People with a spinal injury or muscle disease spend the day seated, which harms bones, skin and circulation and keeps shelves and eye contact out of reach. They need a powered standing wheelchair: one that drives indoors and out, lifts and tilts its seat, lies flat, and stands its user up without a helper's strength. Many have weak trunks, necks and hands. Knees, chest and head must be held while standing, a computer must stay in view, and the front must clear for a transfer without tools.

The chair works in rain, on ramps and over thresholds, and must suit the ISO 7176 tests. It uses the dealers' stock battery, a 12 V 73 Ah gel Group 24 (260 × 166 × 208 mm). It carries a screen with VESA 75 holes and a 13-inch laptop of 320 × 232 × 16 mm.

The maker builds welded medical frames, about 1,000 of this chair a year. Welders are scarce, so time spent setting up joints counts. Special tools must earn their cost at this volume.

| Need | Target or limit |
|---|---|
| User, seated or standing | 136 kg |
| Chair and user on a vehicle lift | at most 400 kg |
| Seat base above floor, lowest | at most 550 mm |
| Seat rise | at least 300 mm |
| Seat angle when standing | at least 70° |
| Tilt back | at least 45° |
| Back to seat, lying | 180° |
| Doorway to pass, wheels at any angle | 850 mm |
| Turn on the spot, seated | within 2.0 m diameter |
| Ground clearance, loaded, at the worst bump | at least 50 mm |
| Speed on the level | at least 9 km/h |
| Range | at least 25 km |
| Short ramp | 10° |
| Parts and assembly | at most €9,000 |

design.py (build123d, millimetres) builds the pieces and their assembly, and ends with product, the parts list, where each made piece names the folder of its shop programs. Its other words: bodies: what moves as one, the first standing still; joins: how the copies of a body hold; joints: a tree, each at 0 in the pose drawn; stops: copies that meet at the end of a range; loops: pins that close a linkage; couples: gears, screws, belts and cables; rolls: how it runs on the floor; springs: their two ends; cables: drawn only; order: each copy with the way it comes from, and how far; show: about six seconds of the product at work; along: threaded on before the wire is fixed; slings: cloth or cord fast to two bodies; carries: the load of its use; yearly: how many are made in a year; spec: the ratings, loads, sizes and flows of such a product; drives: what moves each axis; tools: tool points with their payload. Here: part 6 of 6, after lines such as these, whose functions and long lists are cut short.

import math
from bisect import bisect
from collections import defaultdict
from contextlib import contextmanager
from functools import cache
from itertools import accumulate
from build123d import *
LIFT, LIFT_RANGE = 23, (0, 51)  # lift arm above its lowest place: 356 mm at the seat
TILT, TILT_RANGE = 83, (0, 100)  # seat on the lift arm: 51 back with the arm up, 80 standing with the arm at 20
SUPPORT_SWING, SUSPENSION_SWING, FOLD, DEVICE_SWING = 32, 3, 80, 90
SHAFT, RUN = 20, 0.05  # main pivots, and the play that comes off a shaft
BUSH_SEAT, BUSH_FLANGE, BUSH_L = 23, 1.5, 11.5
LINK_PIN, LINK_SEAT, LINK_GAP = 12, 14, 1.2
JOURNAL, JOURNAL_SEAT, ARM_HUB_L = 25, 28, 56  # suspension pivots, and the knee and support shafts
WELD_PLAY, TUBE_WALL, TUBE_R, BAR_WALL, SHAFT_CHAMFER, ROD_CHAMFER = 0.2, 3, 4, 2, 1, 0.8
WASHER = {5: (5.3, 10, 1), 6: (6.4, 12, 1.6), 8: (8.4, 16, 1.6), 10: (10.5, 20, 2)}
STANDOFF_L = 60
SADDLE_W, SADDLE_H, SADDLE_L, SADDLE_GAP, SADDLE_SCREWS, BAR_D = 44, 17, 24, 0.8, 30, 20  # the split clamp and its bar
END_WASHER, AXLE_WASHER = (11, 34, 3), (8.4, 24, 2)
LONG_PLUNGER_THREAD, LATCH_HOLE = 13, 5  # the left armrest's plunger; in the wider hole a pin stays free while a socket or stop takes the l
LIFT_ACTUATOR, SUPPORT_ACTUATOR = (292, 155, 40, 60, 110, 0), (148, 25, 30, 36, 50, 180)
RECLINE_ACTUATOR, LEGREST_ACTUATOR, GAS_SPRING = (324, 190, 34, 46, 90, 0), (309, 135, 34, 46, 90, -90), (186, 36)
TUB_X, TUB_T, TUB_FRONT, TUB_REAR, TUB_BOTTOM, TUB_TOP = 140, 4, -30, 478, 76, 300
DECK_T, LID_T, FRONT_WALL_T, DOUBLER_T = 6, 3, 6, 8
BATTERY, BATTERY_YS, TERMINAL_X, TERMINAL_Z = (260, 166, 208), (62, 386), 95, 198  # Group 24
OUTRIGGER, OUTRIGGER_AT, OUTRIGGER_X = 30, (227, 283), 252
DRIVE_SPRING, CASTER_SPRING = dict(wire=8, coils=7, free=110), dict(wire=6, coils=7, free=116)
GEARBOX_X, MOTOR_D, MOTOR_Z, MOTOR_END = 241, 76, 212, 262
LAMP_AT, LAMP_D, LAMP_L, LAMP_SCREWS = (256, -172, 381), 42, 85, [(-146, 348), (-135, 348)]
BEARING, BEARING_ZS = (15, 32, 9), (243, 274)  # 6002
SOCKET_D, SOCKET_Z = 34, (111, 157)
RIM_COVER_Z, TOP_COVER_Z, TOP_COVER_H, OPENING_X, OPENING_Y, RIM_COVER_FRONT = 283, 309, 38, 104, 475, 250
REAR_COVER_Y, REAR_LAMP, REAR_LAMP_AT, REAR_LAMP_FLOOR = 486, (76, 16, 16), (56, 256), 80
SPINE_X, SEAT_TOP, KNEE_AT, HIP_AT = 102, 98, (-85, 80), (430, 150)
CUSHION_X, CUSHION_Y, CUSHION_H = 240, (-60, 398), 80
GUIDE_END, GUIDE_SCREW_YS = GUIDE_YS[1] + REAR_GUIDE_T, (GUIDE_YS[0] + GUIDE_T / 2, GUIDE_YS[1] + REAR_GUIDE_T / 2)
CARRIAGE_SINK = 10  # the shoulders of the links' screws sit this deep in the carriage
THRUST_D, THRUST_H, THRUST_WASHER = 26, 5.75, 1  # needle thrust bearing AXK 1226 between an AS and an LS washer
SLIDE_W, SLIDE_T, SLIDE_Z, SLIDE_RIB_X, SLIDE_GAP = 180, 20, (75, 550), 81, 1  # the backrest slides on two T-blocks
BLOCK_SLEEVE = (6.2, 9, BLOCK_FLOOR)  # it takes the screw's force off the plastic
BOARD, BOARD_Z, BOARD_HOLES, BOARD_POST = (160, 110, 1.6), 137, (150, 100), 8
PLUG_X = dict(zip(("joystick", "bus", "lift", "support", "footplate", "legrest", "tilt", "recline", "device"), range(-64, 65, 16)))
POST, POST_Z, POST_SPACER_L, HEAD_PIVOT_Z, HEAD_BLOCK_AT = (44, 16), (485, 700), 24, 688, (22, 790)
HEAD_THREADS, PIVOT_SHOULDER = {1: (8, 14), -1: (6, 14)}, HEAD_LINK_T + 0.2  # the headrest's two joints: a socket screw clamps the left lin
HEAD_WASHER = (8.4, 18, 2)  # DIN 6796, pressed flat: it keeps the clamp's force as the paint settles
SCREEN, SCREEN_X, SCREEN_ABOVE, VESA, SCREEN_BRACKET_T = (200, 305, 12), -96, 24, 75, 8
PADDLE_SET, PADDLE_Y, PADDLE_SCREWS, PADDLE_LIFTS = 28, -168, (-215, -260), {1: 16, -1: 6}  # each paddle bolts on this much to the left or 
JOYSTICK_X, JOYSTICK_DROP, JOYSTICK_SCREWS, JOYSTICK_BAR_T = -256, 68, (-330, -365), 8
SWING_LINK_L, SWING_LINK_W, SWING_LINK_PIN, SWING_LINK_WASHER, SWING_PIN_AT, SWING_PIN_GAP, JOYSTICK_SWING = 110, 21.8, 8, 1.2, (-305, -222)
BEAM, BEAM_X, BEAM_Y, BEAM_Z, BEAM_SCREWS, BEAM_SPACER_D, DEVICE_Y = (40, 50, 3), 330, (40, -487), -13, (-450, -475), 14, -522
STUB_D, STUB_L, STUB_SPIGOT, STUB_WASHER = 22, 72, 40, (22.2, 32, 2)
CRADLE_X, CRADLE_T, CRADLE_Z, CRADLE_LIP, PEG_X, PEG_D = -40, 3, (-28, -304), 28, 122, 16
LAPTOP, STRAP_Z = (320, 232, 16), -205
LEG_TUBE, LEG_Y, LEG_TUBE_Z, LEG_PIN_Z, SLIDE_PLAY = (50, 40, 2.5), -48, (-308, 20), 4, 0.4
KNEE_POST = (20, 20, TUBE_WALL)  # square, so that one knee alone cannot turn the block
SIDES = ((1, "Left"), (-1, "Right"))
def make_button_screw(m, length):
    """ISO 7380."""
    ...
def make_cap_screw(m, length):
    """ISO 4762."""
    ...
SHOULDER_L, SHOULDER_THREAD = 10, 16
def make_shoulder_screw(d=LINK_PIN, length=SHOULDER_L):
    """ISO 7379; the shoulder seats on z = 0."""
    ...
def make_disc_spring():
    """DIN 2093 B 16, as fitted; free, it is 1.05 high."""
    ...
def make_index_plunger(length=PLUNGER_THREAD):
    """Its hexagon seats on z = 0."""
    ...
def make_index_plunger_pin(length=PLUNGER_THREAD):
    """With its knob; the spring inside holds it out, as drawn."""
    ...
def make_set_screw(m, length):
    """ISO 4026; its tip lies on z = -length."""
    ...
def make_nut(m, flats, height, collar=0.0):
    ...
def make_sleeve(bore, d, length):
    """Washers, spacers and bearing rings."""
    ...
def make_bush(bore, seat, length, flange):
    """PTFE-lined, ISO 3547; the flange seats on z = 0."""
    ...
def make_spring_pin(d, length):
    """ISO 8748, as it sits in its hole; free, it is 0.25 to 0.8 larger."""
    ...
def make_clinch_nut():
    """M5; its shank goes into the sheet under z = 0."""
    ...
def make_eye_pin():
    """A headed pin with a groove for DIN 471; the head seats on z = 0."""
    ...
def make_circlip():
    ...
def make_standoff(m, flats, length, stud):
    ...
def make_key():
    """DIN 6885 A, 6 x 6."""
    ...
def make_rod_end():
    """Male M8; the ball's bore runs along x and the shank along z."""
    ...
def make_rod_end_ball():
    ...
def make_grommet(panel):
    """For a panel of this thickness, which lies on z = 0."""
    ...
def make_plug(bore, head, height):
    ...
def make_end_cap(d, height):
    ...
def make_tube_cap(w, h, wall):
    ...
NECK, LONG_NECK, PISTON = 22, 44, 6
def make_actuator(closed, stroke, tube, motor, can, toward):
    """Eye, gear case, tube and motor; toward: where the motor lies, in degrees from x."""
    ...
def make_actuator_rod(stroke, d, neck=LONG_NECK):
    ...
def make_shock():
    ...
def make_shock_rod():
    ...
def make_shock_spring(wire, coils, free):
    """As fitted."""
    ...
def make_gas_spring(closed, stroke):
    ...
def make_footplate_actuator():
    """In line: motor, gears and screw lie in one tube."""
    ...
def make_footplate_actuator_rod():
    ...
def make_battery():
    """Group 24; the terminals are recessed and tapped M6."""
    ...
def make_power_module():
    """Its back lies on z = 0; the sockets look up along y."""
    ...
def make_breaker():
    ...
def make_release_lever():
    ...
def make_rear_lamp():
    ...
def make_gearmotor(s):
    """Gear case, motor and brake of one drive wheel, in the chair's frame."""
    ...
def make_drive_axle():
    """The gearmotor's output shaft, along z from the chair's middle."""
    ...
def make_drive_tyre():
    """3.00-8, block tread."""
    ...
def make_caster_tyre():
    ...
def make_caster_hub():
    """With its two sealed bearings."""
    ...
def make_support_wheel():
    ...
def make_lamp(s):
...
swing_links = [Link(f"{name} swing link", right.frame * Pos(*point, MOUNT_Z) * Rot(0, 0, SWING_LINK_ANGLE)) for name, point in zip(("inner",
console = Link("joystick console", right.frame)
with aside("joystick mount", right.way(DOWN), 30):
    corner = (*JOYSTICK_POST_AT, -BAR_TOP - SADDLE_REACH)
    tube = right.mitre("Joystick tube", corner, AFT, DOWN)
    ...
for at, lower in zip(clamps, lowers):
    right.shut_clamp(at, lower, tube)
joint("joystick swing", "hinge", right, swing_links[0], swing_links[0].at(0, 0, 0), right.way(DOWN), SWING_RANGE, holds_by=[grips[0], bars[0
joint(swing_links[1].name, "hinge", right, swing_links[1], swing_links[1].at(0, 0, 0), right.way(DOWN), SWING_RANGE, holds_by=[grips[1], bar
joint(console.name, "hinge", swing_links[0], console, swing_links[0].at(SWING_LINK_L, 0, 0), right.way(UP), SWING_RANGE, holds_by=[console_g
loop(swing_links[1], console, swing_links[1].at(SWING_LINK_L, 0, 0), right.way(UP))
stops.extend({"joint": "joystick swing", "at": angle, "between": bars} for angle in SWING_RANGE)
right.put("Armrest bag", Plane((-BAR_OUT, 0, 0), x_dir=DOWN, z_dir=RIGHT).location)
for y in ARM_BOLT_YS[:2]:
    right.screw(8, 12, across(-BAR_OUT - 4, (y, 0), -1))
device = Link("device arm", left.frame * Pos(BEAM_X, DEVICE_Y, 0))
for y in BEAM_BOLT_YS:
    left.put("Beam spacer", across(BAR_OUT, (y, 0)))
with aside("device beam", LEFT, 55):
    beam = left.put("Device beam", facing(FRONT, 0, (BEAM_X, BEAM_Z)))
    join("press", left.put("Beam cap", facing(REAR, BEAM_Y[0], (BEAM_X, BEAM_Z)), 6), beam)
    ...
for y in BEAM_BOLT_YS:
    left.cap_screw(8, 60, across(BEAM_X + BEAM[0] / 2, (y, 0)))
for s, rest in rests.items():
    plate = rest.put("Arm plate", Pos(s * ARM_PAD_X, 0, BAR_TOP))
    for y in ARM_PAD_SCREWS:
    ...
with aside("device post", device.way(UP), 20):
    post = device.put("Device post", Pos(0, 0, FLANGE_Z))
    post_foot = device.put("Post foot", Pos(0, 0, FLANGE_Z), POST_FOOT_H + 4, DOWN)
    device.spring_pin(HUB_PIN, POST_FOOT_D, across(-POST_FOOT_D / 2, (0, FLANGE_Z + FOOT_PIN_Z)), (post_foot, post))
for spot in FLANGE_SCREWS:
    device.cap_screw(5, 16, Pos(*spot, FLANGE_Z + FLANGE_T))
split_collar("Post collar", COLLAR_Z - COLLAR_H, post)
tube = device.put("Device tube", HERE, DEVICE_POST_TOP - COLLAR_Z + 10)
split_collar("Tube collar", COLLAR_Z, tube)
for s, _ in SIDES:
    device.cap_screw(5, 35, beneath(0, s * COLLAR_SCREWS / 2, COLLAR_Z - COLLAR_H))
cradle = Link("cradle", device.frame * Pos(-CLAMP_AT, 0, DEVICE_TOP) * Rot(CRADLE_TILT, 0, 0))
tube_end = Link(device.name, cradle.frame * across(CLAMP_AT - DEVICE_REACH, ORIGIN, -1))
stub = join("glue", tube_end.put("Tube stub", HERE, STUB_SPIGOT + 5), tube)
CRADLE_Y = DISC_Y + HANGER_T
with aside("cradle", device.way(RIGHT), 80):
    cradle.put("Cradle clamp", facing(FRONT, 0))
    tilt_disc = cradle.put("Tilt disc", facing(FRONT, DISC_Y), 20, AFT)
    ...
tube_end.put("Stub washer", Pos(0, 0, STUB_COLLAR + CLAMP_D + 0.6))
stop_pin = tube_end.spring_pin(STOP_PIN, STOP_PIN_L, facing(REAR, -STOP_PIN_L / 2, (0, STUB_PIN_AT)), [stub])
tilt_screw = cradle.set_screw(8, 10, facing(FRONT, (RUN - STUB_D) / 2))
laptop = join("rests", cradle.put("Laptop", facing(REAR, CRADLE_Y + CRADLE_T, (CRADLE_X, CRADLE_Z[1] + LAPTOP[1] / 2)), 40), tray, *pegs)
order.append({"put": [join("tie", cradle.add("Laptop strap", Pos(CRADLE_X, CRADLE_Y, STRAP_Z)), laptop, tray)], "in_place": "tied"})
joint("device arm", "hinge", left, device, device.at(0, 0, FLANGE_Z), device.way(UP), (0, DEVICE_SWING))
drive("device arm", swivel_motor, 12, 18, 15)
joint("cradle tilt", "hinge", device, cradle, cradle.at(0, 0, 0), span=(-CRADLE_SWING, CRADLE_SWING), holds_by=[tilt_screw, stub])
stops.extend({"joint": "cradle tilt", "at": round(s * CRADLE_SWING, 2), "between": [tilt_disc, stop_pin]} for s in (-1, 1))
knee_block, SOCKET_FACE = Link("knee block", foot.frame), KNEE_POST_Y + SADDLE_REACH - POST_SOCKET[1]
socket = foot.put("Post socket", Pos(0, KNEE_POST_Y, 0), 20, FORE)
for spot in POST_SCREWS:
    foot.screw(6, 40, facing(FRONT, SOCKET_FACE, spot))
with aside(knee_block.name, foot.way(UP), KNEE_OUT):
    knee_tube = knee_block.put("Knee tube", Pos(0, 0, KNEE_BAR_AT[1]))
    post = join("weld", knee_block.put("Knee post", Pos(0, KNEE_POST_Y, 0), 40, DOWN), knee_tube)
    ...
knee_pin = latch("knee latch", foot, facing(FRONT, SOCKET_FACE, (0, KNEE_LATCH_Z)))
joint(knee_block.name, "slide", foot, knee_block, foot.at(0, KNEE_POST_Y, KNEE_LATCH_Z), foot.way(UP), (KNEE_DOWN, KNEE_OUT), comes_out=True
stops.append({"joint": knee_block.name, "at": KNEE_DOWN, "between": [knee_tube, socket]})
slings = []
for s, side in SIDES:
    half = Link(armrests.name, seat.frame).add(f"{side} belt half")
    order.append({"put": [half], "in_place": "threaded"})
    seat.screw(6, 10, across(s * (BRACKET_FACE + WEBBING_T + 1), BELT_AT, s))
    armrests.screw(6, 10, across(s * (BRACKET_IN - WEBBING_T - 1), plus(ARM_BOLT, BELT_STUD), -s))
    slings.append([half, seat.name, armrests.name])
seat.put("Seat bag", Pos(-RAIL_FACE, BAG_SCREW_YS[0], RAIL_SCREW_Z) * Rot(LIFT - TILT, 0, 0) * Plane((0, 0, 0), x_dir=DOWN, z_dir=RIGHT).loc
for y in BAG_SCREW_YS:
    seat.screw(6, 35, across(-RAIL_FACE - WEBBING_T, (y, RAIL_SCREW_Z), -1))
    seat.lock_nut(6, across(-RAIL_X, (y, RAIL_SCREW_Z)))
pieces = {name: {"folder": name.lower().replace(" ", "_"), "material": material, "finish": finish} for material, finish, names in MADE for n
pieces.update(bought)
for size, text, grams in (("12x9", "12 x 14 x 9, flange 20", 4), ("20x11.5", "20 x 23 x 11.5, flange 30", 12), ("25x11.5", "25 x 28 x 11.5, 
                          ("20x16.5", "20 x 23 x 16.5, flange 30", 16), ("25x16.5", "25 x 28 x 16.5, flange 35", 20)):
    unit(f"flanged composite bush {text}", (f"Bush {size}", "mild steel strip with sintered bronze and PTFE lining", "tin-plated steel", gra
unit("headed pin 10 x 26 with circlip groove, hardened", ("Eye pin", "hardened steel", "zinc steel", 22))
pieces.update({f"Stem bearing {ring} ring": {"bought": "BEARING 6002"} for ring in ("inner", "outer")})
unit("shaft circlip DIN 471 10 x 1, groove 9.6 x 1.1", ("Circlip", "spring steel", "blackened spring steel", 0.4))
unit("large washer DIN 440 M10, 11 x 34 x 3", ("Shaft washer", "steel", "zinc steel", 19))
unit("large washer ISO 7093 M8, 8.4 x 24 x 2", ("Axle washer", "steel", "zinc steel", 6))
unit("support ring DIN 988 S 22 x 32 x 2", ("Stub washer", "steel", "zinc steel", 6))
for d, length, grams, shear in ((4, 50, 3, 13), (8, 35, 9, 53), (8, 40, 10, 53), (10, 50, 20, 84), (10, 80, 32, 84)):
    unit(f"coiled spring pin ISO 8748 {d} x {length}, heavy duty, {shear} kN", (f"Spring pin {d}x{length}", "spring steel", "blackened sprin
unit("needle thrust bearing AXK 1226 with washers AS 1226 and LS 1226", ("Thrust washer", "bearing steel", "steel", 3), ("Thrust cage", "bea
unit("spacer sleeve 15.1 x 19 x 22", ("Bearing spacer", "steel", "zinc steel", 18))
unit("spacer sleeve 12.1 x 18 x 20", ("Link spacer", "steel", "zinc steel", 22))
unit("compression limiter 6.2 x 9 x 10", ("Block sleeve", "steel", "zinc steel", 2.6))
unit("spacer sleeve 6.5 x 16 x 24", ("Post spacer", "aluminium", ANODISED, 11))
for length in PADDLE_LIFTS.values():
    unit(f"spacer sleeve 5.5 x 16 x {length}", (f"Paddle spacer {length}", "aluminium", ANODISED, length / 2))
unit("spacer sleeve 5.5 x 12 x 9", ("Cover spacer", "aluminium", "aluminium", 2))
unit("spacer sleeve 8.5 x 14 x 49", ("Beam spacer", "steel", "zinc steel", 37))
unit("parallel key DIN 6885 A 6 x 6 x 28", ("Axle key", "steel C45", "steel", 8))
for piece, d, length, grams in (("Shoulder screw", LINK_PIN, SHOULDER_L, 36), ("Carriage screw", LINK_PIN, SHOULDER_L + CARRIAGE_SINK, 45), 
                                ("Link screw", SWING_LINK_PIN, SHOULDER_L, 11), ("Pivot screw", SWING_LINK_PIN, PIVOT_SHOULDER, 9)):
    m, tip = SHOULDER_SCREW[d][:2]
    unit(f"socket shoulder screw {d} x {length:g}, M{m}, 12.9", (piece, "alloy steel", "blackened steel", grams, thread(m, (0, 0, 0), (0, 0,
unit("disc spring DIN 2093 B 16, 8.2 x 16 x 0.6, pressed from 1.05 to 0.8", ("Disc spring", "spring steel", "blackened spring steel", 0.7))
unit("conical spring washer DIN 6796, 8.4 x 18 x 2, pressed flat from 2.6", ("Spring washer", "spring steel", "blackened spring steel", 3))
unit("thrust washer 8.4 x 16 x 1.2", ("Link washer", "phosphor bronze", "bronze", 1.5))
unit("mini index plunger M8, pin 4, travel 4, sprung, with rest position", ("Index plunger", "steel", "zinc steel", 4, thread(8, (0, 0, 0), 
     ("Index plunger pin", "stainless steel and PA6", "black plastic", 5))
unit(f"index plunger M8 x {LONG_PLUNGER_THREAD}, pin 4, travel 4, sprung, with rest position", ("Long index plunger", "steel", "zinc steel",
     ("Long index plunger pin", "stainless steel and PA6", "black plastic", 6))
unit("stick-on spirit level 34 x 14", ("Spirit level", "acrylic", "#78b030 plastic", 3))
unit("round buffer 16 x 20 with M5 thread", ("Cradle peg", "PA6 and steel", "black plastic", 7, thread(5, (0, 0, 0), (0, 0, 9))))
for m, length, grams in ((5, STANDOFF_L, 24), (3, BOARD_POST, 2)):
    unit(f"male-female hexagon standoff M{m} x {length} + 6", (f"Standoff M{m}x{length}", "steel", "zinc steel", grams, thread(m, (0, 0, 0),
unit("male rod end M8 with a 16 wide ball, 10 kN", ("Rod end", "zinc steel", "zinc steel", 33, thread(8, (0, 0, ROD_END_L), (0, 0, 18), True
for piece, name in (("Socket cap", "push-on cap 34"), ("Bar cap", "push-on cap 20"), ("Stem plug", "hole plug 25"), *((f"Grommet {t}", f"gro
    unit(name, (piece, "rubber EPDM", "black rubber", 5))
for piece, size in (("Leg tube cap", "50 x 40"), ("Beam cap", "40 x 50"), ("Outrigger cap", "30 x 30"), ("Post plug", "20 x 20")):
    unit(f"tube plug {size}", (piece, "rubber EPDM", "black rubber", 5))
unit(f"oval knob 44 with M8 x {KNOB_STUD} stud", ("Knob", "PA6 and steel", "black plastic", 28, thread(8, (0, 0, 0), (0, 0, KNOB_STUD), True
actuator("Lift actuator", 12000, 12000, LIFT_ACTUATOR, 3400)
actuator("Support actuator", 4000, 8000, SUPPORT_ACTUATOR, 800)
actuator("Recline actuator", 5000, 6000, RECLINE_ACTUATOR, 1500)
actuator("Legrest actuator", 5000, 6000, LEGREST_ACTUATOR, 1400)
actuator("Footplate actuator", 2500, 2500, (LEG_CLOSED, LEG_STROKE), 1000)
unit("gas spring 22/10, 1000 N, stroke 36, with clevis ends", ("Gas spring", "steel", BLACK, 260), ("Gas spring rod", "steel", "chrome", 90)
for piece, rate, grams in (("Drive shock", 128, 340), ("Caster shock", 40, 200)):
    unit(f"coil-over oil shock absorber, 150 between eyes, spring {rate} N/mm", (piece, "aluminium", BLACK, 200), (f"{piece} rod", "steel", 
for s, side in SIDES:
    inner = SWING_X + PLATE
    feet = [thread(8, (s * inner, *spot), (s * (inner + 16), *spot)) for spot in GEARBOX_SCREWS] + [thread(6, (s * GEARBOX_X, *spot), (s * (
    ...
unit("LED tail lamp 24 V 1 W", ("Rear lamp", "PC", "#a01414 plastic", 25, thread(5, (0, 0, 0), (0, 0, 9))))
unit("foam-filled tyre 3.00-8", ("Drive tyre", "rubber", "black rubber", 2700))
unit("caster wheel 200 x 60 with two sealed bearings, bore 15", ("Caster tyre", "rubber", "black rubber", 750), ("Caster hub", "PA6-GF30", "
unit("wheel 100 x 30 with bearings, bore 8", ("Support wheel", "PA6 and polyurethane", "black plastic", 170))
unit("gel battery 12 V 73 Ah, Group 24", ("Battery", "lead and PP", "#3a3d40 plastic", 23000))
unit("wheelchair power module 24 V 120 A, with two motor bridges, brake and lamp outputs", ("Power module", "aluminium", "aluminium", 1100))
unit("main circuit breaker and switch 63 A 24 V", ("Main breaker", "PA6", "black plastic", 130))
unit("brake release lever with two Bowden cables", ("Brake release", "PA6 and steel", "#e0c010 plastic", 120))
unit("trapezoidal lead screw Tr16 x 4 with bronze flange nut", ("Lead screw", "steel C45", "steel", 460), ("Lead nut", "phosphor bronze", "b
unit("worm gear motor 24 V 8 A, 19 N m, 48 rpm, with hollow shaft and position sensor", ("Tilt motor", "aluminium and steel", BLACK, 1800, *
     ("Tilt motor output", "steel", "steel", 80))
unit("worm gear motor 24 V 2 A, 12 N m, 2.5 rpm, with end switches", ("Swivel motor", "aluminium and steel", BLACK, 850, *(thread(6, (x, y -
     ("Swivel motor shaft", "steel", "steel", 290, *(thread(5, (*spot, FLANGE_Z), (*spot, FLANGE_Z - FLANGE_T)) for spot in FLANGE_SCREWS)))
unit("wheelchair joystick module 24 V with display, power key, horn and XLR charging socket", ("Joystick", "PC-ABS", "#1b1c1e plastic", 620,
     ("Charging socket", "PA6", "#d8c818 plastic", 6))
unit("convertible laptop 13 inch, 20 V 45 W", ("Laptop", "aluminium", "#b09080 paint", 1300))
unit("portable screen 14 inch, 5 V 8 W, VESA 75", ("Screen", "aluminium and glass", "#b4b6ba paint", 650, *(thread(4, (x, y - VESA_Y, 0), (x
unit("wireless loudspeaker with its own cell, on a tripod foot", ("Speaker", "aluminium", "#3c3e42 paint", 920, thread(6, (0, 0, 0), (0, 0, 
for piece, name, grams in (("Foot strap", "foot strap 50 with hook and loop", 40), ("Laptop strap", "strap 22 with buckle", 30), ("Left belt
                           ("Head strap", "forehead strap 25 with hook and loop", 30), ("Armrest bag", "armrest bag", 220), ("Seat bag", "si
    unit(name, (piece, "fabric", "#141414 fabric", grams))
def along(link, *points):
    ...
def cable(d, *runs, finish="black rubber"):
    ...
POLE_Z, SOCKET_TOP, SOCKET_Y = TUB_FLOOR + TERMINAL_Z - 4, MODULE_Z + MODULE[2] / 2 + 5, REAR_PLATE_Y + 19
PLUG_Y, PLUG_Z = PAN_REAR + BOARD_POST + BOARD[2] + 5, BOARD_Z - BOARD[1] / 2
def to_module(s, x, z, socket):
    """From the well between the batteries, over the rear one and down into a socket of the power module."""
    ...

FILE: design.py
def up_the_arm(k):
    """In a loop in front of the lift shaft, along the inside of the arm, and out under its nose to the right spine."""
    x, out = -58 + 7 * k, 8 * k
    return (along(chassis, (x, 296, 318), (x, 360, 321)) + along(lift, (x, -36, -12), (x, -66, 14), (x, -227, 14), (x, -380, 14), (x - 6, -436 - out, -2), (-90, -460 - out, -10 - out / 2))
            + along(seat, (-120 - out, -22, -38 - out / 2), (-118 - out, 40, 12), (-118 - out, 120, 52), (-120 - out, 280, 52)))


def up_the_back(x):
    """From behind the tilt motor into a plug of the seat board."""
    return along(seat, (x, 462, 22)) + along(back, (x, 98, 32), (x, PLUG_Y + 6, 56), (x, PLUG_Y, PLUG_Z))


def over_the_hip(s, plug, k):
    """Behind the hip shaft and up into the seat module."""
    x = PLUG_X[plug]
    return along(seat, (s * (120 + 8 * (k % 2)), 372, 20 - 7 * k), (s * 104, 432, 18 - 5 * k), (s * 70, 458, 14 - 3 * k)) + up_the_back(x)


def to_armrest(s, plug):
    """Behind the slide's linkage, forward along the back's hinge, and round the armrest's pivot."""
    x = PLUG_X[plug]
    return (along(back, (x, PLUG_Y, PLUG_Z), (x + s * 4, PLUG_Y + 12, 52), (s * 98, 116, 52), (s * 144, 116, 96), (s * 153, 60, 130), (s * 176, 6, 130))
            + along(armrests, (s * 236, -96, -112), (s * 272, -136, -104)) + along(rests[s], (s * 284, -40, -60)))


def to_brake(s):
    """A Bowden cable from the release lever to the well; the right one crosses it in front of the lift actuator."""
    z = 278 - 4 * s
    run = [(104, -48 + 3 * s, 236), (114, -56 + 3 * s, 250 - 3 * s), (111, -48, z - 2), (102, -28, z + 1), (112, 62, z + 5), (103, 150, z)]
    return along(chassis, *run, *([(106, 220, 254)] if s > 0 else [(90, 180, 280), (0, 172, 256), (-96, 215, 250)]))


front_pole, rear_pole = BATTERY_YS
cables = [
    cable(8, along(chassis, (TERMINAL_X, front_pole, POLE_Z), (93, 30, 282), (88, -28, 282), (76, -54, 274), (45, -62, 264)), finish="#b01818 rubber"),
    cable(8, along(chassis, (45, -62, 238), (74, -56, 258), (88, -28, 274), (76, 20, 275), (76, 100, 277), (89, 150, 281)), to_module(1, 89, 281, 27), finish="#b01818 rubber"),
    cable(8, along(chassis, (-TERMINAL_X, front_pole, POLE_Z), (-95, 100, 283), (-95, 150, 285), (-95, 300, 285), (-95, 350, 283), (-TERMINAL_X, rear_pole, POLE_Z))),
    cable(8, along(chassis, (TERMINAL_X, rear_pole, POLE_Z), (95, 430, 275), (94, 478, 273), (76, 500, 276), (40, SOCKET_Y - 4, 276), (27, SOCKET_Y - 4, SOCKET_TOP))),
    cable(7, to_module(-1, 88, 277, 27)[::-1], along(chassis, (-84, 264, 278), (-68, 248, 300)), up_the_arm(0), over_the_hip(-1, "bus", 0)),
    cable(6, along(lift_actuator.case, (50, 0, NECK + 140), (46, -10, NECK + 168), (16, -42, NECK + 182)), along(chassis, (-30, 212, 314), (-52, 255, 318)), up_the_arm(1), over_the_hip(-1, "lift", 1)),
    cable(5, along(support_actuator.case, (-36, 18, NECK + 68), (-36, 28, NECK + 58)), along(chassis, (-106, -81, 220), (-102, -78, 262), (-98, -52, 284), (-98, -28, 282), (-110, 60, 280), (-96, 150, 274), (-70, 200, 284), (-44, 250, 312)),
          up_the_arm(2), over_the_hip(-1, "support", 2)),
    cable(5, along(leg, (0, LEG_Y, LEG_PIN_Z + 11), (0, LEG_Y, 26), (-20, LEG_Y - 2, 42), (-80, -46, 32), (-120, -36, -6), (-124, 0, -36)), along(seat, (-126, -20, 56), (-140, 120, 66), (-144, 280, 56)), over_the_hip(-1, "footplate", 3)),
    cable(6, along(legrest_actuator.case, (0, -43, NECK + 120), (4, -44, NECK + 146), (30, -50, NECK + 152), (62, -40, NECK + 110)), along(seat, (-146, 280, 34)), over_the_hip(-1, "legrest", 4)),
    cable(6, along(seat, (0, GUIDE_END + 36, 8), (-4, 472, 2), (-26, 502, 0), (-4, 534, 2), (28, 514, 6), (32, 476, 8)), up_the_back(PLUG_X["tilt"])),
    cable(6, along(recline_actuator.case, (43, 0, NECK + 120), (43, 0, NECK + 160), (26, 34, NECK + 230)), over_the_hip(1, "recline", 2)),
    cable(6, to_armrest(-1, "joystick"), along(right, (-288, -110, -60), (-300, -190, -56)) + along(console, (-290, -262, -46), (JOYSTICK_X, JOYSTICK_REAR, -50))),
    cable(5, to_armrest(1, "device"), along(left, (296, -170, -52), (BEAM_X, -320, -57), (BEAM_X, DEVICE_Y + 135, -57))),
    cable(4, along(cradle, (CRADLE_X + LAPTOP[0] / 2 + 24, CRADLE_Y + 11, -258), (190, 50, -280)), along(left, (275, -470, 60), (262, -420, -20), (235, -330, -60), (205, -260, -50)),
          along(breast, (60, -40, -330), (SCREEN_X + SCREEN[0] / 2 + 18, -31, -286), (SCREEN_X + SCREEN[0] / 2, -31, -270))),
]
for s, _ in SIDES:
    x, y, z = LAMP_AT
    motor_x = GEARBOX_X - MOTOR_D / 2
    cables += [
        cable(8, along(swings[s], (s * motor_x, MOTOR_END, MOTOR_Z), (s * 200, 288, 216), (s * 184, 298, 238)), along(chassis, (s * 160, 276, 252), (s * 138, 267, 256), (s * 110, 274, 270)), to_module(s, 101, 280, 55)),
        cable(5, to_brake(s), along(chassis, (s * 120, 258, 249), (s * 138, 266, 247), (s * 166, 282, 238)), along(swings[s], (s * 196, 300, 206), (s * 210, 286, 194), (s * 212, MOTOR_END, 194))),
        cable(4, along(swings[s], (s * x, y + LAMP_L, z), (s * 248, -68, 385), (s * 228, -52, 364), (s * 222, 0, 286), (s * 216, 100, 260), (s * 200, 227, 260)),
              along(chassis, (s * 165, 258, 260), (s * 138, 262, 262), (s * 104, 268, 274)), to_module(s, 103, 272, 55)),
        cable(3, along(chassis, (s * REAR_LAMP_AT[0] / 2, REAR_COVER_Y + REAR_LAMP_FLOOR, REAR_LAMP_AT[1]), (s * 28, 548, 256), (s * 27, 520, 268), (s * 27, SOCKET_Y + 6, SOCKET_TOP))),
    ]


if __name__ == "__main__":
    assembly = Compound(children=[
        *[place * make_chassis_tub() for place in places["Chassis tub"]],  # Chassis tub
        *[place * make_front_wall() for place in places["Front wall"]],  # Front wall
        *[place * make_bulkhead() for place in places["Bulkhead"]],  # Bulkhead
        *[place * make_lift_rib() for place in places["Lift rib"]],  # Lift rib
        *[place * make_well_doubler() for place in places["Well doubler"]],  # Well doubler
        *[place * make_deck() for place in places["Deck"]],  # Deck
        *[place * make_deck_doubler() for place in places["Deck doubler"]],  # Deck doubler
        *[place * make_lug() for place in places["Lug"]],  # Lug
        *[place * make_side_doubler() for place in places["Side doubler"]],  # Side doubler
        *[place * make_shaft_lug() for place in places["Shaft lug"]],  # Shaft lug
        *[place * make_tie_down() for place in places["Tie down"]],  # Tie down
        *[place * make_outrigger() for place in places["Outrigger"]],  # Outrigger
        *[place * make_long_lug() for place in places["Long lug"]],  # Long lug
        *[place * make_grommet(FRONT_WALL_T) for place in places["Grommet 6"]],  # Grommet 6
        *[place * make_grommet(TUB_T) for place in places["Grommet 4"]],  # Grommet 4
        *[place * make_tube_cap(OUTRIGGER, OUTRIGGER, TUBE_WALL) for place in places["Outrigger cap"]],  # Outrigger cap
        *[place * make_bush(JOURNAL, JOURNAL_SEAT, BUSH_L, 35) for place in places["Bush 25x11.5"]],  # Bush 25x11.5
        *[place * make_swing_stub() for place in places["Swing stub"]],  # Swing stub
        *[place * make_cap_screw(8, 16) for place in places["Cap screw M8x16"]],  # Cap screw M8x16
        *[place * make_caster_stub() for place in places["Caster stub"]],  # Caster stub
        *[place * make_actuator(*SUPPORT_ACTUATOR) for place in places["Support actuator"]],  # Support actuator
        *[place * make_actuator_rod(SUPPORT_ACTUATOR[1], SUPPORT_ACTUATOR[2] - 12) for place in places["Support actuator rod"]],  # Support actuator rod
        *[place * make_eye_pin() for place in places["Eye pin"]],  # Eye pin
        *[place * make_circlip() for place in places["Circlip"]],  # Circlip
        *[place * make_support_lever() for place in places["Support lever"]],  # Support lever
        *[place * make_heavy_hub() for place in places["Heavy hub"]],  # Heavy hub
        *[place * make_support_shaft() for place in places["Support shaft"]],  # Support shaft
        *[place * make_spring_pin(8, 40) for place in places["Spring pin 8x40"]],  # Spring pin 8x40
        *[place * make_left_support_arm() for place in places["Left support arm"]],  # Left support arm
        *[place * make_support_socket() for place in places["Support socket"]],  # Support socket
        *[place * make_bush(LINK_PIN, LINK_SEAT, 9, 20) for place in places["Bush 12x9"]],  # Bush 12x9
        *[place * make_support_crown() for place in places["Support crown"]],  # Support crown
        *[place * make_support_stem() for place in places["Support stem"]],  # Support stem
        *[place * make_support_cheek() for place in places["Support cheek"]],  # Support cheek
        *[place * make_support_wheel() for place in places["Support wheel"]],  # Support wheel
        *[place * make_cap_screw(8, 55) for place in places["Cap screw M8x55"]],  # Cap screw M8x55
        *[place * make_nut(8, 13, 6.8, 2.4) for place in places["Lock nut M8"]],  # Lock nut M8
        *[place * make_sleeve(*WASHER[8]) for place in places["Washer M8"]],  # Washer M8
        *[place * make_button_screw(8, 16) for place in places["Button screw M8x16"]],  # Button screw M8x16
        *[place * make_end_cap(SOCKET_D, 10) for place in places["Socket cap"]],  # Socket cap
        *[place * make_right_support_arm() for place in places["Right support arm"]],  # Right support arm
        *[place * make_actuator(*LIFT_ACTUATOR) for place in places["Lift actuator"]],  # Lift actuator
        *[place * make_actuator_rod(LIFT_ACTUATOR[1], LIFT_ACTUATOR[2] - 12) for place in places["Lift actuator rod"]],  # Lift actuator rod
        *[place * make_battery() for place in places["Battery"]],  # Battery
        *[place * make_battery_lid() for place in places["Battery lid"]],  # Battery lid
        *[place * make_clinch_nut() for place in places["Clinch nut M5"]],  # Clinch nut M5
        *[place * make_battery_pad() for place in places["Battery pad"]],  # Battery pad

        *[place * make_rear_plate() for place in places["Rear plate"]],  # Rear plate
        *[place * make_grommet(LID_T) for place in places["Grommet 3"]],  # Grommet 3
        *[place * make_sleeve(*WASHER[5]) for place in places["Washer M5"]],  # Washer M5
        *[place * make_button_screw(5, 10) for place in places["Button screw M5x10"]],  # Button screw M5x10
        *[place * make_power_module() for place in places["Power module"]],  # Power module
        *[place * make_breaker() for place in places["Main breaker"]],  # Main breaker
        *[place * make_release_lever() for place in places["Brake release"]],  # Brake release
        *[place * make_swing_arm() for place in places["Swing arm"]],  # Swing arm
        *[place * make_swing_tube() for place in places["Swing tube"]],  # Swing tube
        *[place * make_tube_end() for place in places["Tube end"]],  # Tube end
        *[place * make_swing_hub() for place in places["Swing hub"]],  # Swing hub
        *[place * make_bush(JOURNAL, JOURNAL_SEAT, 16.5, 35) for place in places["Bush 25x16.5"]],  # Bush 25x16.5
        *[place * make_gearmotor(1) for place in places["Left gearmotor"]],  # Left gearmotor
        *[place * make_drive_axle() for place in places["Left drive axle"]],  # Left drive axle
        *[place * make_button_screw(8, 20) for place in places["Button screw M8x20"]],  # Button screw M8x20
        *[place * make_fender_stay() for place in places["Fender stay"]],  # Fender stay
        *[place * make_fender() for place in places["Fender"]],  # Fender
        *[place * make_button_screw(5, 12) for place in places["Button screw M5x12"]],  # Button screw M5x12
        *[place * make_nut(5, 8, 4.7, 1.5) for place in places["Lock nut M5"]],  # Lock nut M5
        *[place * make_lamp(1) for place in places["Left lamp"]],  # Left lamp
        *[place * make_lamp_reflector() for place in places["Left lamp reflector"]],  # Left lamp reflector
        *[place * make_lamp_lens() for place in places["Left lamp lens"]],  # Left lamp lens
        *[place * make_indicator_lens() for place in places["Left indicator lens"]],  # Left indicator lens
        *[place * make_button_screw(6, 12) for place in places["Button screw M6x12"]],  # Button screw M6x12
        *[place * make_sleeve(*END_WASHER) for place in places["Shaft washer"]],  # Shaft washer
        *[place * make_button_screw(10, 20) for place in places["Button screw M10x20"]],  # Button screw M10x20
        *[place * make_shock() for place in places["Drive shock"]],  # Drive shock
        *[place * make_shock_rod() for place in places["Drive shock rod"]],  # Drive shock rod
        *[place * make_shock_spring(**DRIVE_SPRING) for place in places["Drive shock spring"]],  # Drive shock spring
        *[place * make_key() for place in places["Axle key"]],  # Axle key
        *[place * make_wheel_hub() for place in places["Wheel hub"]],  # Wheel hub
        *[place * make_rim_half() for place in places["Rim half"]],  # Rim half
        *[place * make_drive_tyre() for place in places["Drive tyre"]],  # Drive tyre
        *[place * make_cap_screw(8, 20) for place in places["Cap screw M8x20"]],  # Cap screw M8x20
        *[place * make_spoke_trim() for place in places["Spoke trim"]],  # Spoke trim
        *[place * make_button_screw(5, 8) for place in places["Button screw M5x8"]],  # Button screw M5x8
        *[place * make_spoke_chevron() for place in places["Spoke chevron"]],  # Spoke chevron
        *[place * make_caster_arm() for place in places["Caster arm"]],  # Caster arm
        *[place * make_caster_trim() for place in places["Caster trim"]],  # Caster trim
        *[place * make_sleeve(21, *BEARING[1:]) for place in places["Stem bearing outer ring"]],  # Stem bearing outer ring
        *[place * make_sleeve(BEARING[0], 20.4, BEARING[2]) for place in places["Stem bearing inner ring"]],  # Stem bearing inner ring
        *[place * make_sleeve(15.1, 19, BEARING_ZS[1] - BEARING_ZS[0] - BEARING[2]) for place in places["Bearing spacer"]],  # Bearing spacer
        *[place * make_left_caster_fork() for place in places["Left caster fork"]],  # Left caster fork
        *[place * make_caster_stem() for place in places["Caster stem"]],  # Caster stem
        *[place * make_caster_axle() for place in places["Caster axle"]],  # Caster axle
        *[place * make_caster_tyre() for place in places["Caster tyre"]],  # Caster tyre
        *[place * make_caster_hub() for place in places["Caster hub"]],  # Caster hub
        *[place * make_sleeve(*AXLE_WASHER) for place in places["Axle washer"]],  # Axle washer
        *[place * make_sleeve(*WASHER[10]) for place in places["Washer M10"]],  # Washer M10
        *[place * make_button_screw(10, 16) for place in places["Button screw M10x16"]],  # Button screw M10x16
        *[place * make_plug(STEM_HOLE, 32, 2) for place in places["Stem plug"]],  # Stem plug
        *[place * make_shock() for place in places["Caster shock"]],  # Caster shock
        *[place * make_shock_rod() for place in places["Caster shock rod"]],  # Caster shock rod
        *[place * make_shock_spring(**CASTER_SPRING) for place in places["Caster shock spring"]],  # Caster shock spring
        *[place * make_standoff(5, 8, STANDOFF_L, 6) for place in places["Standoff M5x60"]],  # Standoff M5x60
        *[place * make_left_motor_cover() for place in places["Left motor cover"]],  # Left motor cover
        *[place * make_gearmotor(-1) for place in places["Right gearmotor"]],  # Right gearmotor
        *[place * make_drive_axle() for place in places["Right drive axle"]],  # Right drive axle
        *[place * make_lamp(-1) for place in places["Right lamp"]],  # Right lamp
        *[place * make_lamp_reflector() for place in places["Right lamp reflector"]],  # Right lamp reflector
        *[place * make_lamp_lens() for place in places["Right lamp lens"]],  # Right lamp lens
        *[place * make_indicator_lens() for place in places["Right indicator lens"]],  # Right indicator lens
        *[place * make_right_caster_fork() for place in places["Right caster fork"]],  # Right caster fork
        *[place * make_right_motor_cover() for place in places["Right motor cover"]],  # Right motor cover
        *[place * make_front_cover() for place in places["Front cover"]],  # Front cover
        *[place * make_rear_cover() for place in places["Rear cover"]],  # Rear cover
        *[place * make_rear_lamp() for place in places["Rear lamp"]],  # Rear lamp
        *[place * make_rim_cover() for place in places["Rim cover"]],  # Rim cover
        *[place * make_sleeve(5.5, 12, TOP_COVER_Z - TUB_TOP) for place in places["Cover spacer"]],  # Cover spacer
        *[place * make_top_cover() for place in places["Top cover"]],  # Top cover
        *[place * make_button_screw(5, 20) for place in places["Button screw M5x20"]],  # Button screw M5x20
        *[place * make_lift_foot() for place in places["Lift foot"]],  # Lift foot
        *[place * make_button_screw(8, 25) for place in places["Button screw M8x25"]],  # Button screw M8x25
        *[place * make_gas_spring(*GAS_SPRING) for place in places["Gas spring"]],  # Gas spring
        *[place * make_actuator_rod(GAS_SPRING[1], 10, NECK) for place in places["Gas spring rod"]],  # Gas spring rod
        *[place * make_arm_tube() for place in places["Arm tube"]],  # Arm tube
        *[place * make_lift_arm() for place in places["Lift arm"]],  # Lift arm
        *[place * make_lattice_plate() for place in places["Lattice plate"]],  # Lattice plate
        *[place * make_nose_plate() for place in places["Nose plate"]],  # Nose plate
        *[place * make_lever_hub() for place in places["Lever hub"]],  # Lever hub
        *[place * make_bush(SHAFT, BUSH_SEAT, BUSH_L, 30) for place in places["Bush 20x11.5"]],  # Bush 20x11.5
        *[place * make_lift_shaft() for place in places["Lift shaft"]],  # Lift shaft
        *[place * make_cross_bar() for place in places["Cross bar"]],  # Cross bar
        *[place * make_seat_spine() for place in places["Seat spine"]],  # Seat spine
        *[place * make_carriage() for place in places["Carriage"]],  # Carriage
        *[place * make_bush(SHAFT, BUSH_SEAT, 16.5, 30) for place in places["Bush 20x16.5"]],  # Bush 20x16.5
        *[place * make_lead_nut() for place in places["Lead nut"]],  # Lead nut
        *[place * make_lead_screw() for place in places["Lead screw"]],  # Lead screw
        *[place * make_sleeve(LINK_PIN + 0.1, THRUST_D, THRUST_WASHER) for place in places["Thrust washer"]],  # Thrust washer
        *[place * make_sleeve(LINK_PIN, THRUST_D, THRUST_H - THRUST_WASHER) for place in places["Thrust cage"]],  # Thrust cage
        *[place * make_guide_rod() for place in places["Guide rod"]],  # Guide rod
        *[place * make_front_guide_plate() for place in places["Front guide plate"]],  # Front guide plate
        *[place * make_rear_guide_plate() for place in places["Rear guide plate"]],  # Rear guide plate
        *[place * make_tilt_motor() for place in places["Tilt motor"]],  # Tilt motor
        *[place * make_tilt_motor_output() for place in places["Tilt motor output"]],  # Tilt motor output
        *[place * make_button_screw(6, 20) for place in places["Button screw M6x20"]],  # Button screw M6x20
        *[place * make_button_screw(10, 25) for place in places["Button screw M10x25"]],  # Button screw M10x25
        *[place * make_button_screw(10, 35) for place in places["Button screw M10x35"]],  # Button screw M10x35
        *[place * make_tilt_link() for place in places["Tilt link"]],  # Tilt link
        *[place * make_shoulder_screw() for place in places["Shoulder screw"]],  # Shoulder screw
        *[place * make_shoulder_screw(LINK_PIN, SHOULDER_L + CARRIAGE_SINK) for place in places["Carriage screw"]],  # Carriage screw
        *[place * make_nose_shaft() for place in places["Nose shaft"]],  # Nose shaft
        *[place * make_spring_pin(8, 35) for place in places["Spring pin 8x35"]],  # Spring pin 8x35
        *[place * make_nut(10, 16, 5) for place in places["Thin nut M10"]],  # Thin nut M10
        *[place * make_level_lever() for place in places["Level lever"]],  # Level lever
        *[place * make_knee_plate() for place in places["Knee plate"]],  # Knee plate
        *[place * make_leg_tube() for place in places["Leg tube"]],  # Leg tube
        *[place * make_knee_cheek() for place in places["Knee cheek"]],  # Knee cheek
        *[place * make_footplate_actuator() for place in places["Footplate actuator"]],  # Footplate actuator
        *[place * make_footplate_actuator_rod() for place in places["Footplate actuator rod"]],  # Footplate actuator rod
        *[place * make_spring_pin(10, 50) for place in places["Spring pin 10x50"]],  # Spring pin 10x50
        *[place * make_tube_cap(*LEG_TUBE) for place in places["Leg tube cap"]],  # Leg tube cap
        *[place * make_leg_sleeve() for place in places["Leg sleeve"]],  # Leg sleeve
        *[place * make_foot_axle() for place in places["Foot axle"]],  # Foot axle
        *[place * make_spring_pin(10, 80) for place in places["Spring pin 10x80"]],  # Spring pin 10x80
        *[place * make_left_footplate_arm() for place in places["Left footplate arm"]],  # Left footplate arm
        *[place * make_footplate_hub() for place in places["Footplate hub"]],  # Footplate hub
        *[place * make_footplate() for place in places["Footplate"]],  # Footplate
        *[place * make_sleeve(*WASHER[6]) for place in places["Washer M6"]],  # Washer M6
        *[place * make_foot_strap() for place in places["Foot strap"]],  # Foot strap
        *[place * make_right_footplate_arm() for place in places["Right footplate arm"]],  # Right footplate arm
        *[place * make_calf_plate() for place in places["Calf plate"]],  # Calf plate
        *[place * make_calf_pad() for place in places["Calf pad"]],  # Calf pad
        *[place * make_knee_shaft() for place in places["Knee shaft"]],  # Knee shaft
        *[place * make_leg_lever() for place in places["Leg lever"]],  # Leg lever
        *[place * make_shear_link() for place in places["Shear link"]],  # Shear link
        *[place * make_back_pan() for place in places["Back pan"]],  # Back pan
        *[place * make_left_back_hinge() for place in places["Left back hinge"]],  # Left back hinge
        *[place * make_right_back_hinge() for place in places["Right back hinge"]],  # Right back hinge
        *[place * make_slide_block() for place in places["Slide block"]],  # Slide block
        *[place * make_sleeve(*BLOCK_SLEEVE) for place in places["Block sleeve"]],  # Block sleeve
        *[place * make_button_screw(6, 16) for place in places["Button screw M6x16"]],  # Button screw M6x16
        *[place * make_standoff(3, 5.5, BOARD_POST, 6) for place in places["Standoff M3x8"]],  # Standoff M3x8
        *[place * make_seat_board() for place in places["Seat board"]],  # Seat board
        *[place * make_button_screw(3, 6) for place in places["Button screw M3x6"]],  # Button screw M3x6
        *[place * make_hip_spacer() for place in places["Hip spacer"]],  # Hip spacer
        *[place * make_hip_shaft() for place in places["Hip shaft"]],  # Hip shaft
        *[place * make_slide_rocker() for place in places["Slide rocker"]],  # Slide rocker
        *[place * make_slide_link() for place in places["Slide link"]],  # Slide link
        *[place * make_armrest_shaft() for place in places["Armrest shaft"]],  # Armrest shaft
        *[place * make_back_slide() for place in places["Back slide"]],  # Back slide
        *[place * make_back_shell() for place in places["Back shell"]],  # Back shell
        *[place * make_sleeve(12.1, 18, ROCKER_X - SLIDE_W / 2) for place in places["Link spacer"]],  # Link spacer
        *[place * make_shoulder_screw(LINK_PIN, 30) for place in places["Long shoulder screw"]],  # Long shoulder screw
        *[place * make_bell_crank() for place in places["Bell crank"]],  # Bell crank
        *[place * make_crank_lever() for place in places["Crank lever"]],  # Crank lever
        *[place * make_link_lever() for place in places["Link lever"]],  # Link lever
        *[place * make_armrest_rod() for place in places["Armrest rod"]],  # Armrest rod
        *[place * make_nut(8, 13, 4) for place in places["Thin nut M8"]],  # Thin nut M8
        *[place * make_rod_end() for place in places["Rod end"]],  # Rod end
        *[place * make_rod_end_ball() for place in places["Rod end ball"]],  # Rod end ball
        *[place * make_level_rod() for place in places["Level rod"]],  # Level rod
        *[place * make_actuator(*RECLINE_ACTUATOR) for place in places["Recline actuator"]],  # Recline actuator

        *[place * make_actuator_rod(RECLINE_ACTUATOR[1], RECLINE_ACTUATOR[2] - 12) for place in places["Recline actuator rod"]],  # Recline actuator rod
        *[place * make_actuator(*LEGREST_ACTUATOR) for place in places["Legrest actuator"]],  # Legrest actuator
        *[place * make_actuator_rod(LEGREST_ACTUATOR[1], LEGREST_ACTUATOR[2] - 12) for place in places["Legrest actuator rod"]],  # Legrest actuator rod
        *[place * make_seat_rail() for place in places["Seat rail"]],  # Seat rail
        *[place * make_button_screw(6, 35) for place in places["Button screw M6x35"]],  # Button screw M6x35
        *[place * make_thigh_bracket() for place in places["Thigh bracket"]],  # Thigh bracket
        *[place * make_pad_plate() for place in places["Pad plate"]],  # Pad plate
        *[place * make_button_screw(6, 10) for place in places["Button screw M6x10"]],  # Button screw M6x10
        *[place * make_nut(6, 10, 5.2, 1.8) for place in places["Lock nut M6"]],  # Lock nut M6
        *[place * make_seat_plate() for place in places["Seat plate"]],  # Seat plate
        *[place * make_seat_cushion() for place in places["Seat cushion"]],  # Seat cushion
        *[place * make_thigh_pad() for place in places["Thigh pad"]],  # Thigh pad
        *[place * make_back_cushion() for place in places["Back cushion"]],  # Back cushion
        *[place * make_back_cover() for place in places["Back cover"]],  # Back cover
        *[place * make_hoop_plate() for place in places["Hoop plate"]],  # Hoop plate
        *[place * make_hoop_bar() for place in places["Hoop bar"]],  # Hoop bar
        *[place * make_depth_sleeve() for place in places["Depth sleeve"]],  # Depth sleeve
        *[place * make_sleeve_collar() for place in places["Sleeve collar"]],  # Sleeve collar
        *[place * make_sleeve(6.5, 16, POST_SPACER_L) for place in places["Post spacer"]],  # Post spacer
        *[place * make_headrest_post() for place in places["Headrest post"]],  # Headrest post
        *[place * make_cap_screw(6, 60) for place in places["Cap screw M6x60"]],  # Cap screw M6x60
        *[place * make_headrest_block() for place in places["Headrest block"]],  # Headrest block
        *[place * make_spring_pin(4, 50) for place in places["Spring pin 4x50"]],  # Spring pin 4x50
        *[place * make_headrest_link() for place in places["Headrest link"]],  # Headrest link
        *[place * make_shoulder_screw(SWING_LINK_PIN, PIVOT_SHOULDER) for place in places["Pivot screw"]],  # Pivot screw
        *[place * make_sleeve(*HEAD_WASHER) for place in places["Spring washer"]],  # Spring washer
        *[place * make_head_plate() for place in places["Head plate"]],  # Head plate
        *[place * make_cap_screw(5, 35) for place in places["Cap screw M5x35"]],  # Cap screw M5x35
        *[place * make_wing_plate() for place in places["Wing plate"]],  # Wing plate
        *[place * make_wing_shell() for place in places["Wing shell"]],  # Wing shell
        *[place * make_wing_pad() for place in places["Wing pad"]],  # Wing pad
        *[place * make_head_pad() for place in places["Head pad"]],  # Head pad
        *[place * make_head_strap() for place in places["Head strap"]],  # Head strap
        *[place * make_chest_bar() for place in places["Chest bar"]],  # Chest bar
        *[place * make_chest_stub() for place in places["Chest stub"]],  # Chest stub
        *[place * make_clamp_seat() for place in places["Clamp seat"]],  # Clamp seat
        *[place * make_clamp_cap() for place in places["Clamp cap"]],  # Clamp cap
        *[place * make_button_screw(6, 30) for place in places["Button screw M6x30"]],  # Button screw M6x30
        *[place * make_screen_bracket() for place in places["Screen bracket"]],  # Screen bracket
        *[place * make_screen() for place in places["Screen"]],  # Screen
        *[place * make_button_screw(4, 14) for place in places["Button screw M4x14"]],  # Button screw M4x14
        *[place * make_chest_pad() for place in places["Chest pad"]],  # Chest pad
        *[place * make_elbow_sleeve() for place in places["Elbow sleeve"]],  # Elbow sleeve
        *[place * make_cross_sleeve() for place in places["Cross sleeve"]],  # Cross sleeve
        *[place * make_chest_hoop() for place in places["Chest hoop"]],  # Chest hoop
        *[place * make_set_screw(8, 8) for place in places["Set screw M8x8"]],  # Set screw M8x8
        *[place * make_index_plunger() for place in places["Index plunger"]],  # Index plunger
        *[place * make_index_plunger_pin() for place in places["Index plunger pin"]],  # Index plunger pin
        *[place * make_armrest_bracket() for place in places["Armrest bracket"]],  # Armrest bracket
        *[place * make_hinge_pin() for place in places["Hinge pin"]],  # Hinge pin
        *[place * make_stop_pin() for place in places["Stop pin"]],  # Stop pin
        *[place * make_armrest_hinge() for place in places["Armrest hinge"]],  # Armrest hinge
        *[place * make_hinge_hub() for place in places["Hinge hub"]],  # Hinge hub
        *[place * make_index_plunger(LONG_PLUNGER_THREAD) for place in places["Long index plunger"]],  # Long index plunger
        *[place * make_index_plunger_pin(LONG_PLUNGER_THREAD) for place in places["Long index plunger pin"]],  # Long index plunger pin
        *[place * make_armrest_bar() for place in places["Armrest bar"]],  # Armrest bar
        *[place * make_joystick_tube() for place in places["Joystick tube"]],  # Joystick tube
        *[place * make_joystick_post() for place in places["Joystick post"]],  # Joystick post
        *[place * make_end_cap(BAR_D, 5) for place in places["Bar cap"]],  # Bar cap
        *[place * make_joystick_base() for place in places["Joystick base"]],  # Joystick base
        *[place * make_joystick_bar() for place in places["Joystick bar"]],  # Joystick bar
        *[place * make_joystick() for place in places["Joystick"]],  # Joystick
        *[place * make_charging_socket() for place in places["Charging socket"]],  # Charging socket
        *[place * make_button_screw(5, 16) for place in places["Button screw M5x16"]],  # Button screw M5x16
        *[place * make_sleeve(8.4, 16, SWING_LINK_WASHER) for place in places["Link washer"]],  # Link washer
        *[place * make_swing_link() for place in places["Swing link"]],  # Swing link
        *[place * make_disc_spring() for place in places["Disc spring"]],  # Disc spring
        *[place * make_shoulder_screw(SWING_LINK_PIN) for place in places["Link screw"]],  # Link screw
        *[place * make_arm_bag() for place in places["Armrest bag"]],  # Armrest bag
        *[place * make_button_screw(8, 12) for place in places["Button screw M8x12"]],  # Button screw M8x12
        *[place * make_sleeve(8.5, BEAM_SPACER_D, BEAM_X + BEAM[0] / 2 - BEAM[2] - BAR_OUT) for place in places["Beam spacer"]],  # Beam spacer
        *[place * make_device_beam() for place in places["Device beam"]],  # Device beam
        *[place * make_tube_cap(*BEAM) for place in places["Beam cap"]],  # Beam cap
        *[place * make_swivel_motor() for place in places["Swivel motor"]],  # Swivel motor
        *[place * make_swivel_shaft() for place in places["Swivel motor shaft"]],  # Swivel motor shaft
        *[place * make_cap_screw(8, 60) for place in places["Cap screw M8x60"]],  # Cap screw M8x60
        *[place * make_arm_plate() for place in places["Arm plate"]],  # Arm plate
        *[place * make_arm_pad() for place in places["Arm pad"]],  # Arm pad
        *[place * make_sleeve(5.5, 16, PADDLE_LIFTS[1]) for place in places["Paddle spacer 16"]],  # Paddle spacer 16
        *[place * make_paddle_plate() for place in places["Paddle plate"]],  # Paddle plate
        *[place * make_button_screw(5, 30) for place in places["Button screw M5x30"]],  # Button screw M5x30
        *[place * make_hand_paddle() for place in places["Hand paddle"]],  # Hand paddle
        *[place * make_sleeve(5.5, 16, PADDLE_LIFTS[-1]) for place in places["Paddle spacer 6"]],  # Paddle spacer 6
        *[place * make_device_post() for place in places["Device post"]],  # Device post
        *[place * make_post_foot() for place in places["Post foot"]],  # Post foot
        *[place * make_cap_screw(5, 16) for place in places["Cap screw M5x16"]],  # Cap screw M5x16
        *[place * make_post_collar() for place in places["Post collar"]],  # Post collar
        *[place * make_post_collar_cap() for place in places["Post collar cap"]],  # Post collar cap
        *[place * make_cap_screw(5, 20) for place in places["Cap screw M5x20"]],  # Cap screw M5x20
        *[place * make_device_tube() for place in places["Device tube"]],  # Device tube
        *[place * make_tube_collar() for place in places["Tube collar"]],  # Tube collar
        *[place * make_tube_collar_cap() for place in places["Tube collar cap"]],  # Tube collar cap
        *[place * make_tube_stub() for place in places["Tube stub"]],  # Tube stub
        *[place * make_cradle_clamp() for place in places["Cradle clamp"]],  # Cradle clamp
        *[place * make_tilt_disc() for place in places["Tilt disc"]],  # Tilt disc
        *[place * make_hanger() for place in places["Hanger"]],  # Hanger
        *[place * make_cradle() for place in places["Cradle"]],  # Cradle
        *[place * make_button_screw(6, 25) for place in places["Button screw M6x25"]],  # Button screw M6x25
        *[place * make_spirit_level() for place in places["Spirit level"]],  # Spirit level
        *[place * make_cradle_peg() for place in places["Cradle peg"]],  # Cradle peg
        *[place * make_sleeve(*STUB_WASHER) for place in places["Stub washer"]],  # Stub washer
        *[place * make_set_screw(8, 10) for place in places["Set screw M8x10"]],  # Set screw M8x10
        *[place * make_laptop() for place in places["Laptop"]],  # Laptop
        *[place * make_laptop_strap() for place in places["Laptop strap"]],  # Laptop strap
        *[place * make_post_socket() for place in places["Post socket"]],  # Post socket
        *[place * make_button_screw(6, 40) for place in places["Button screw M6x40"]],  # Button screw M6x40
        *[place * make_knee_tube() for place in places["Knee tube"]],  # Knee tube
        *[place * make_knee_post() for place in places["Knee post"]],  # Knee post
        *[place * make_tube_cap(*KNEE_POST) for place in places["Post plug"]],  # Post plug
        *[place * make_knee_nut() for place in places["Knee nut"]],  # Knee nut
        *[place * make_cross_tube() for place in places["Cross tube"]],  # Cross tube
        *[place * make_knob() for place in places["Knob"]],  # Knob
        *[place * make_knee_shell() for place in places["Knee shell"]],  # Knee shell
        *[place * make_shell_boss() for place in places["Shell boss"]],  # Shell boss
        *[place * make_knee_liner() for place in places["Knee liner"]],  # Knee liner
        *[place * make_speaker() for place in places["Speaker"]],  # Speaker
        *[place * make_left_belt_half() for place in places["Left belt half"]],  # Left belt half
        *[place * make_right_belt_half() for place in places["Right belt half"]],  # Right belt half
        *[place * make_seat_bag() for place in places["Seat bag"]],  # Seat bag
    ])

product = {
    "name": "Standing power wheelchair",
    "yearly": 1000,
    "pieces": pieces,
    "bodies": dict(bodies),
    "joins": joins,
    "joints": joints,
    "loops": loops,
    "couples": couples,
    "stops": stops,
    "springs": springs,
    "slings": slings,
    "drives": drives,
    "tools": [{"on": "Seat plate-1", "at": seat.at(0, 220, SEAT_TOP + CUSHION_H), "payload_kg": 136}],
    "rolls": {"along": list(FORE), "wheels": wheels},
    # Supply: two 12 V gel batteries in series, 24 V 73 Ah, through the 63 A main breaker to the power module (10 mm2 cores). Switching the breaker off cuts every drive, and the brakes close.
    # Power module, 120 A: a bridge and a brake output for each gear motor (8 mm cable, 60 A peak), and 24 V 2 A for the head and tail lamps (4 and 3 mm cables).
    # It is set to draw at most 55 A from the batteries, so that the breaker holds on a ramp.
    # Bus, 24 V 15 A and CAN: power module to seat board (7 mm cable), and on to the joystick (6 mm), whose power key stops all drives and whose socket takes the charger.
    # Seat board: a 15 A fuse, 5 V 0.5 A for the logic and the position sensors, and a bridge that limits its current and a sensor input each for the lift, support, footplate, legrest and recline
    # actuators, the tilt motor and the swivel motor (5 and 6 mm cables, 2 to 8 A as in AMPS; together they are held to 15 A).
    # Its locks: standing only with the support wheels down, which then stay down until the user sits; no driving until the footplates are clear; a lying user's back rises before lift or tilt runs.
    # Two Bowden cables (5 mm) run from the release lever to the brakes.
    # The laptop and the speaker run on their own cells; the laptop feeds the screen (5 V, 4 mm cable).
    "cables": cables,
    "order": order,
    "show": [
        {"move": {"device arm": DEVICE_SWING}, "seconds": 0.7},
        {"move": {**SEATED, "lift": 0, "tilt": LIFT - TILT}, "seconds": 1.5},
        {"move": {**SEATED, "support wheels": SUPPORT_SWING}, "seconds": 0.7},
        {"move": {"roll": 600}, "seconds": 1},
        {"move": {"lift": 0, "tilt": LIFT - TILT, "support wheels": 0}, "seconds": 0.7},
        {"move": dict.fromkeys(SEATED, 0), "seconds": 1.5},
        {"move": {"device arm": 0}, "seconds": 0.7},
    ],
    "carries": [{"on": ["Footplate-1", "Footplate-2"], "newtons": 1334}],
    "spec": {"grams": 206000, "volts": 24, "mates": [["Screen bracket-1", "VESA 75"]]},
}
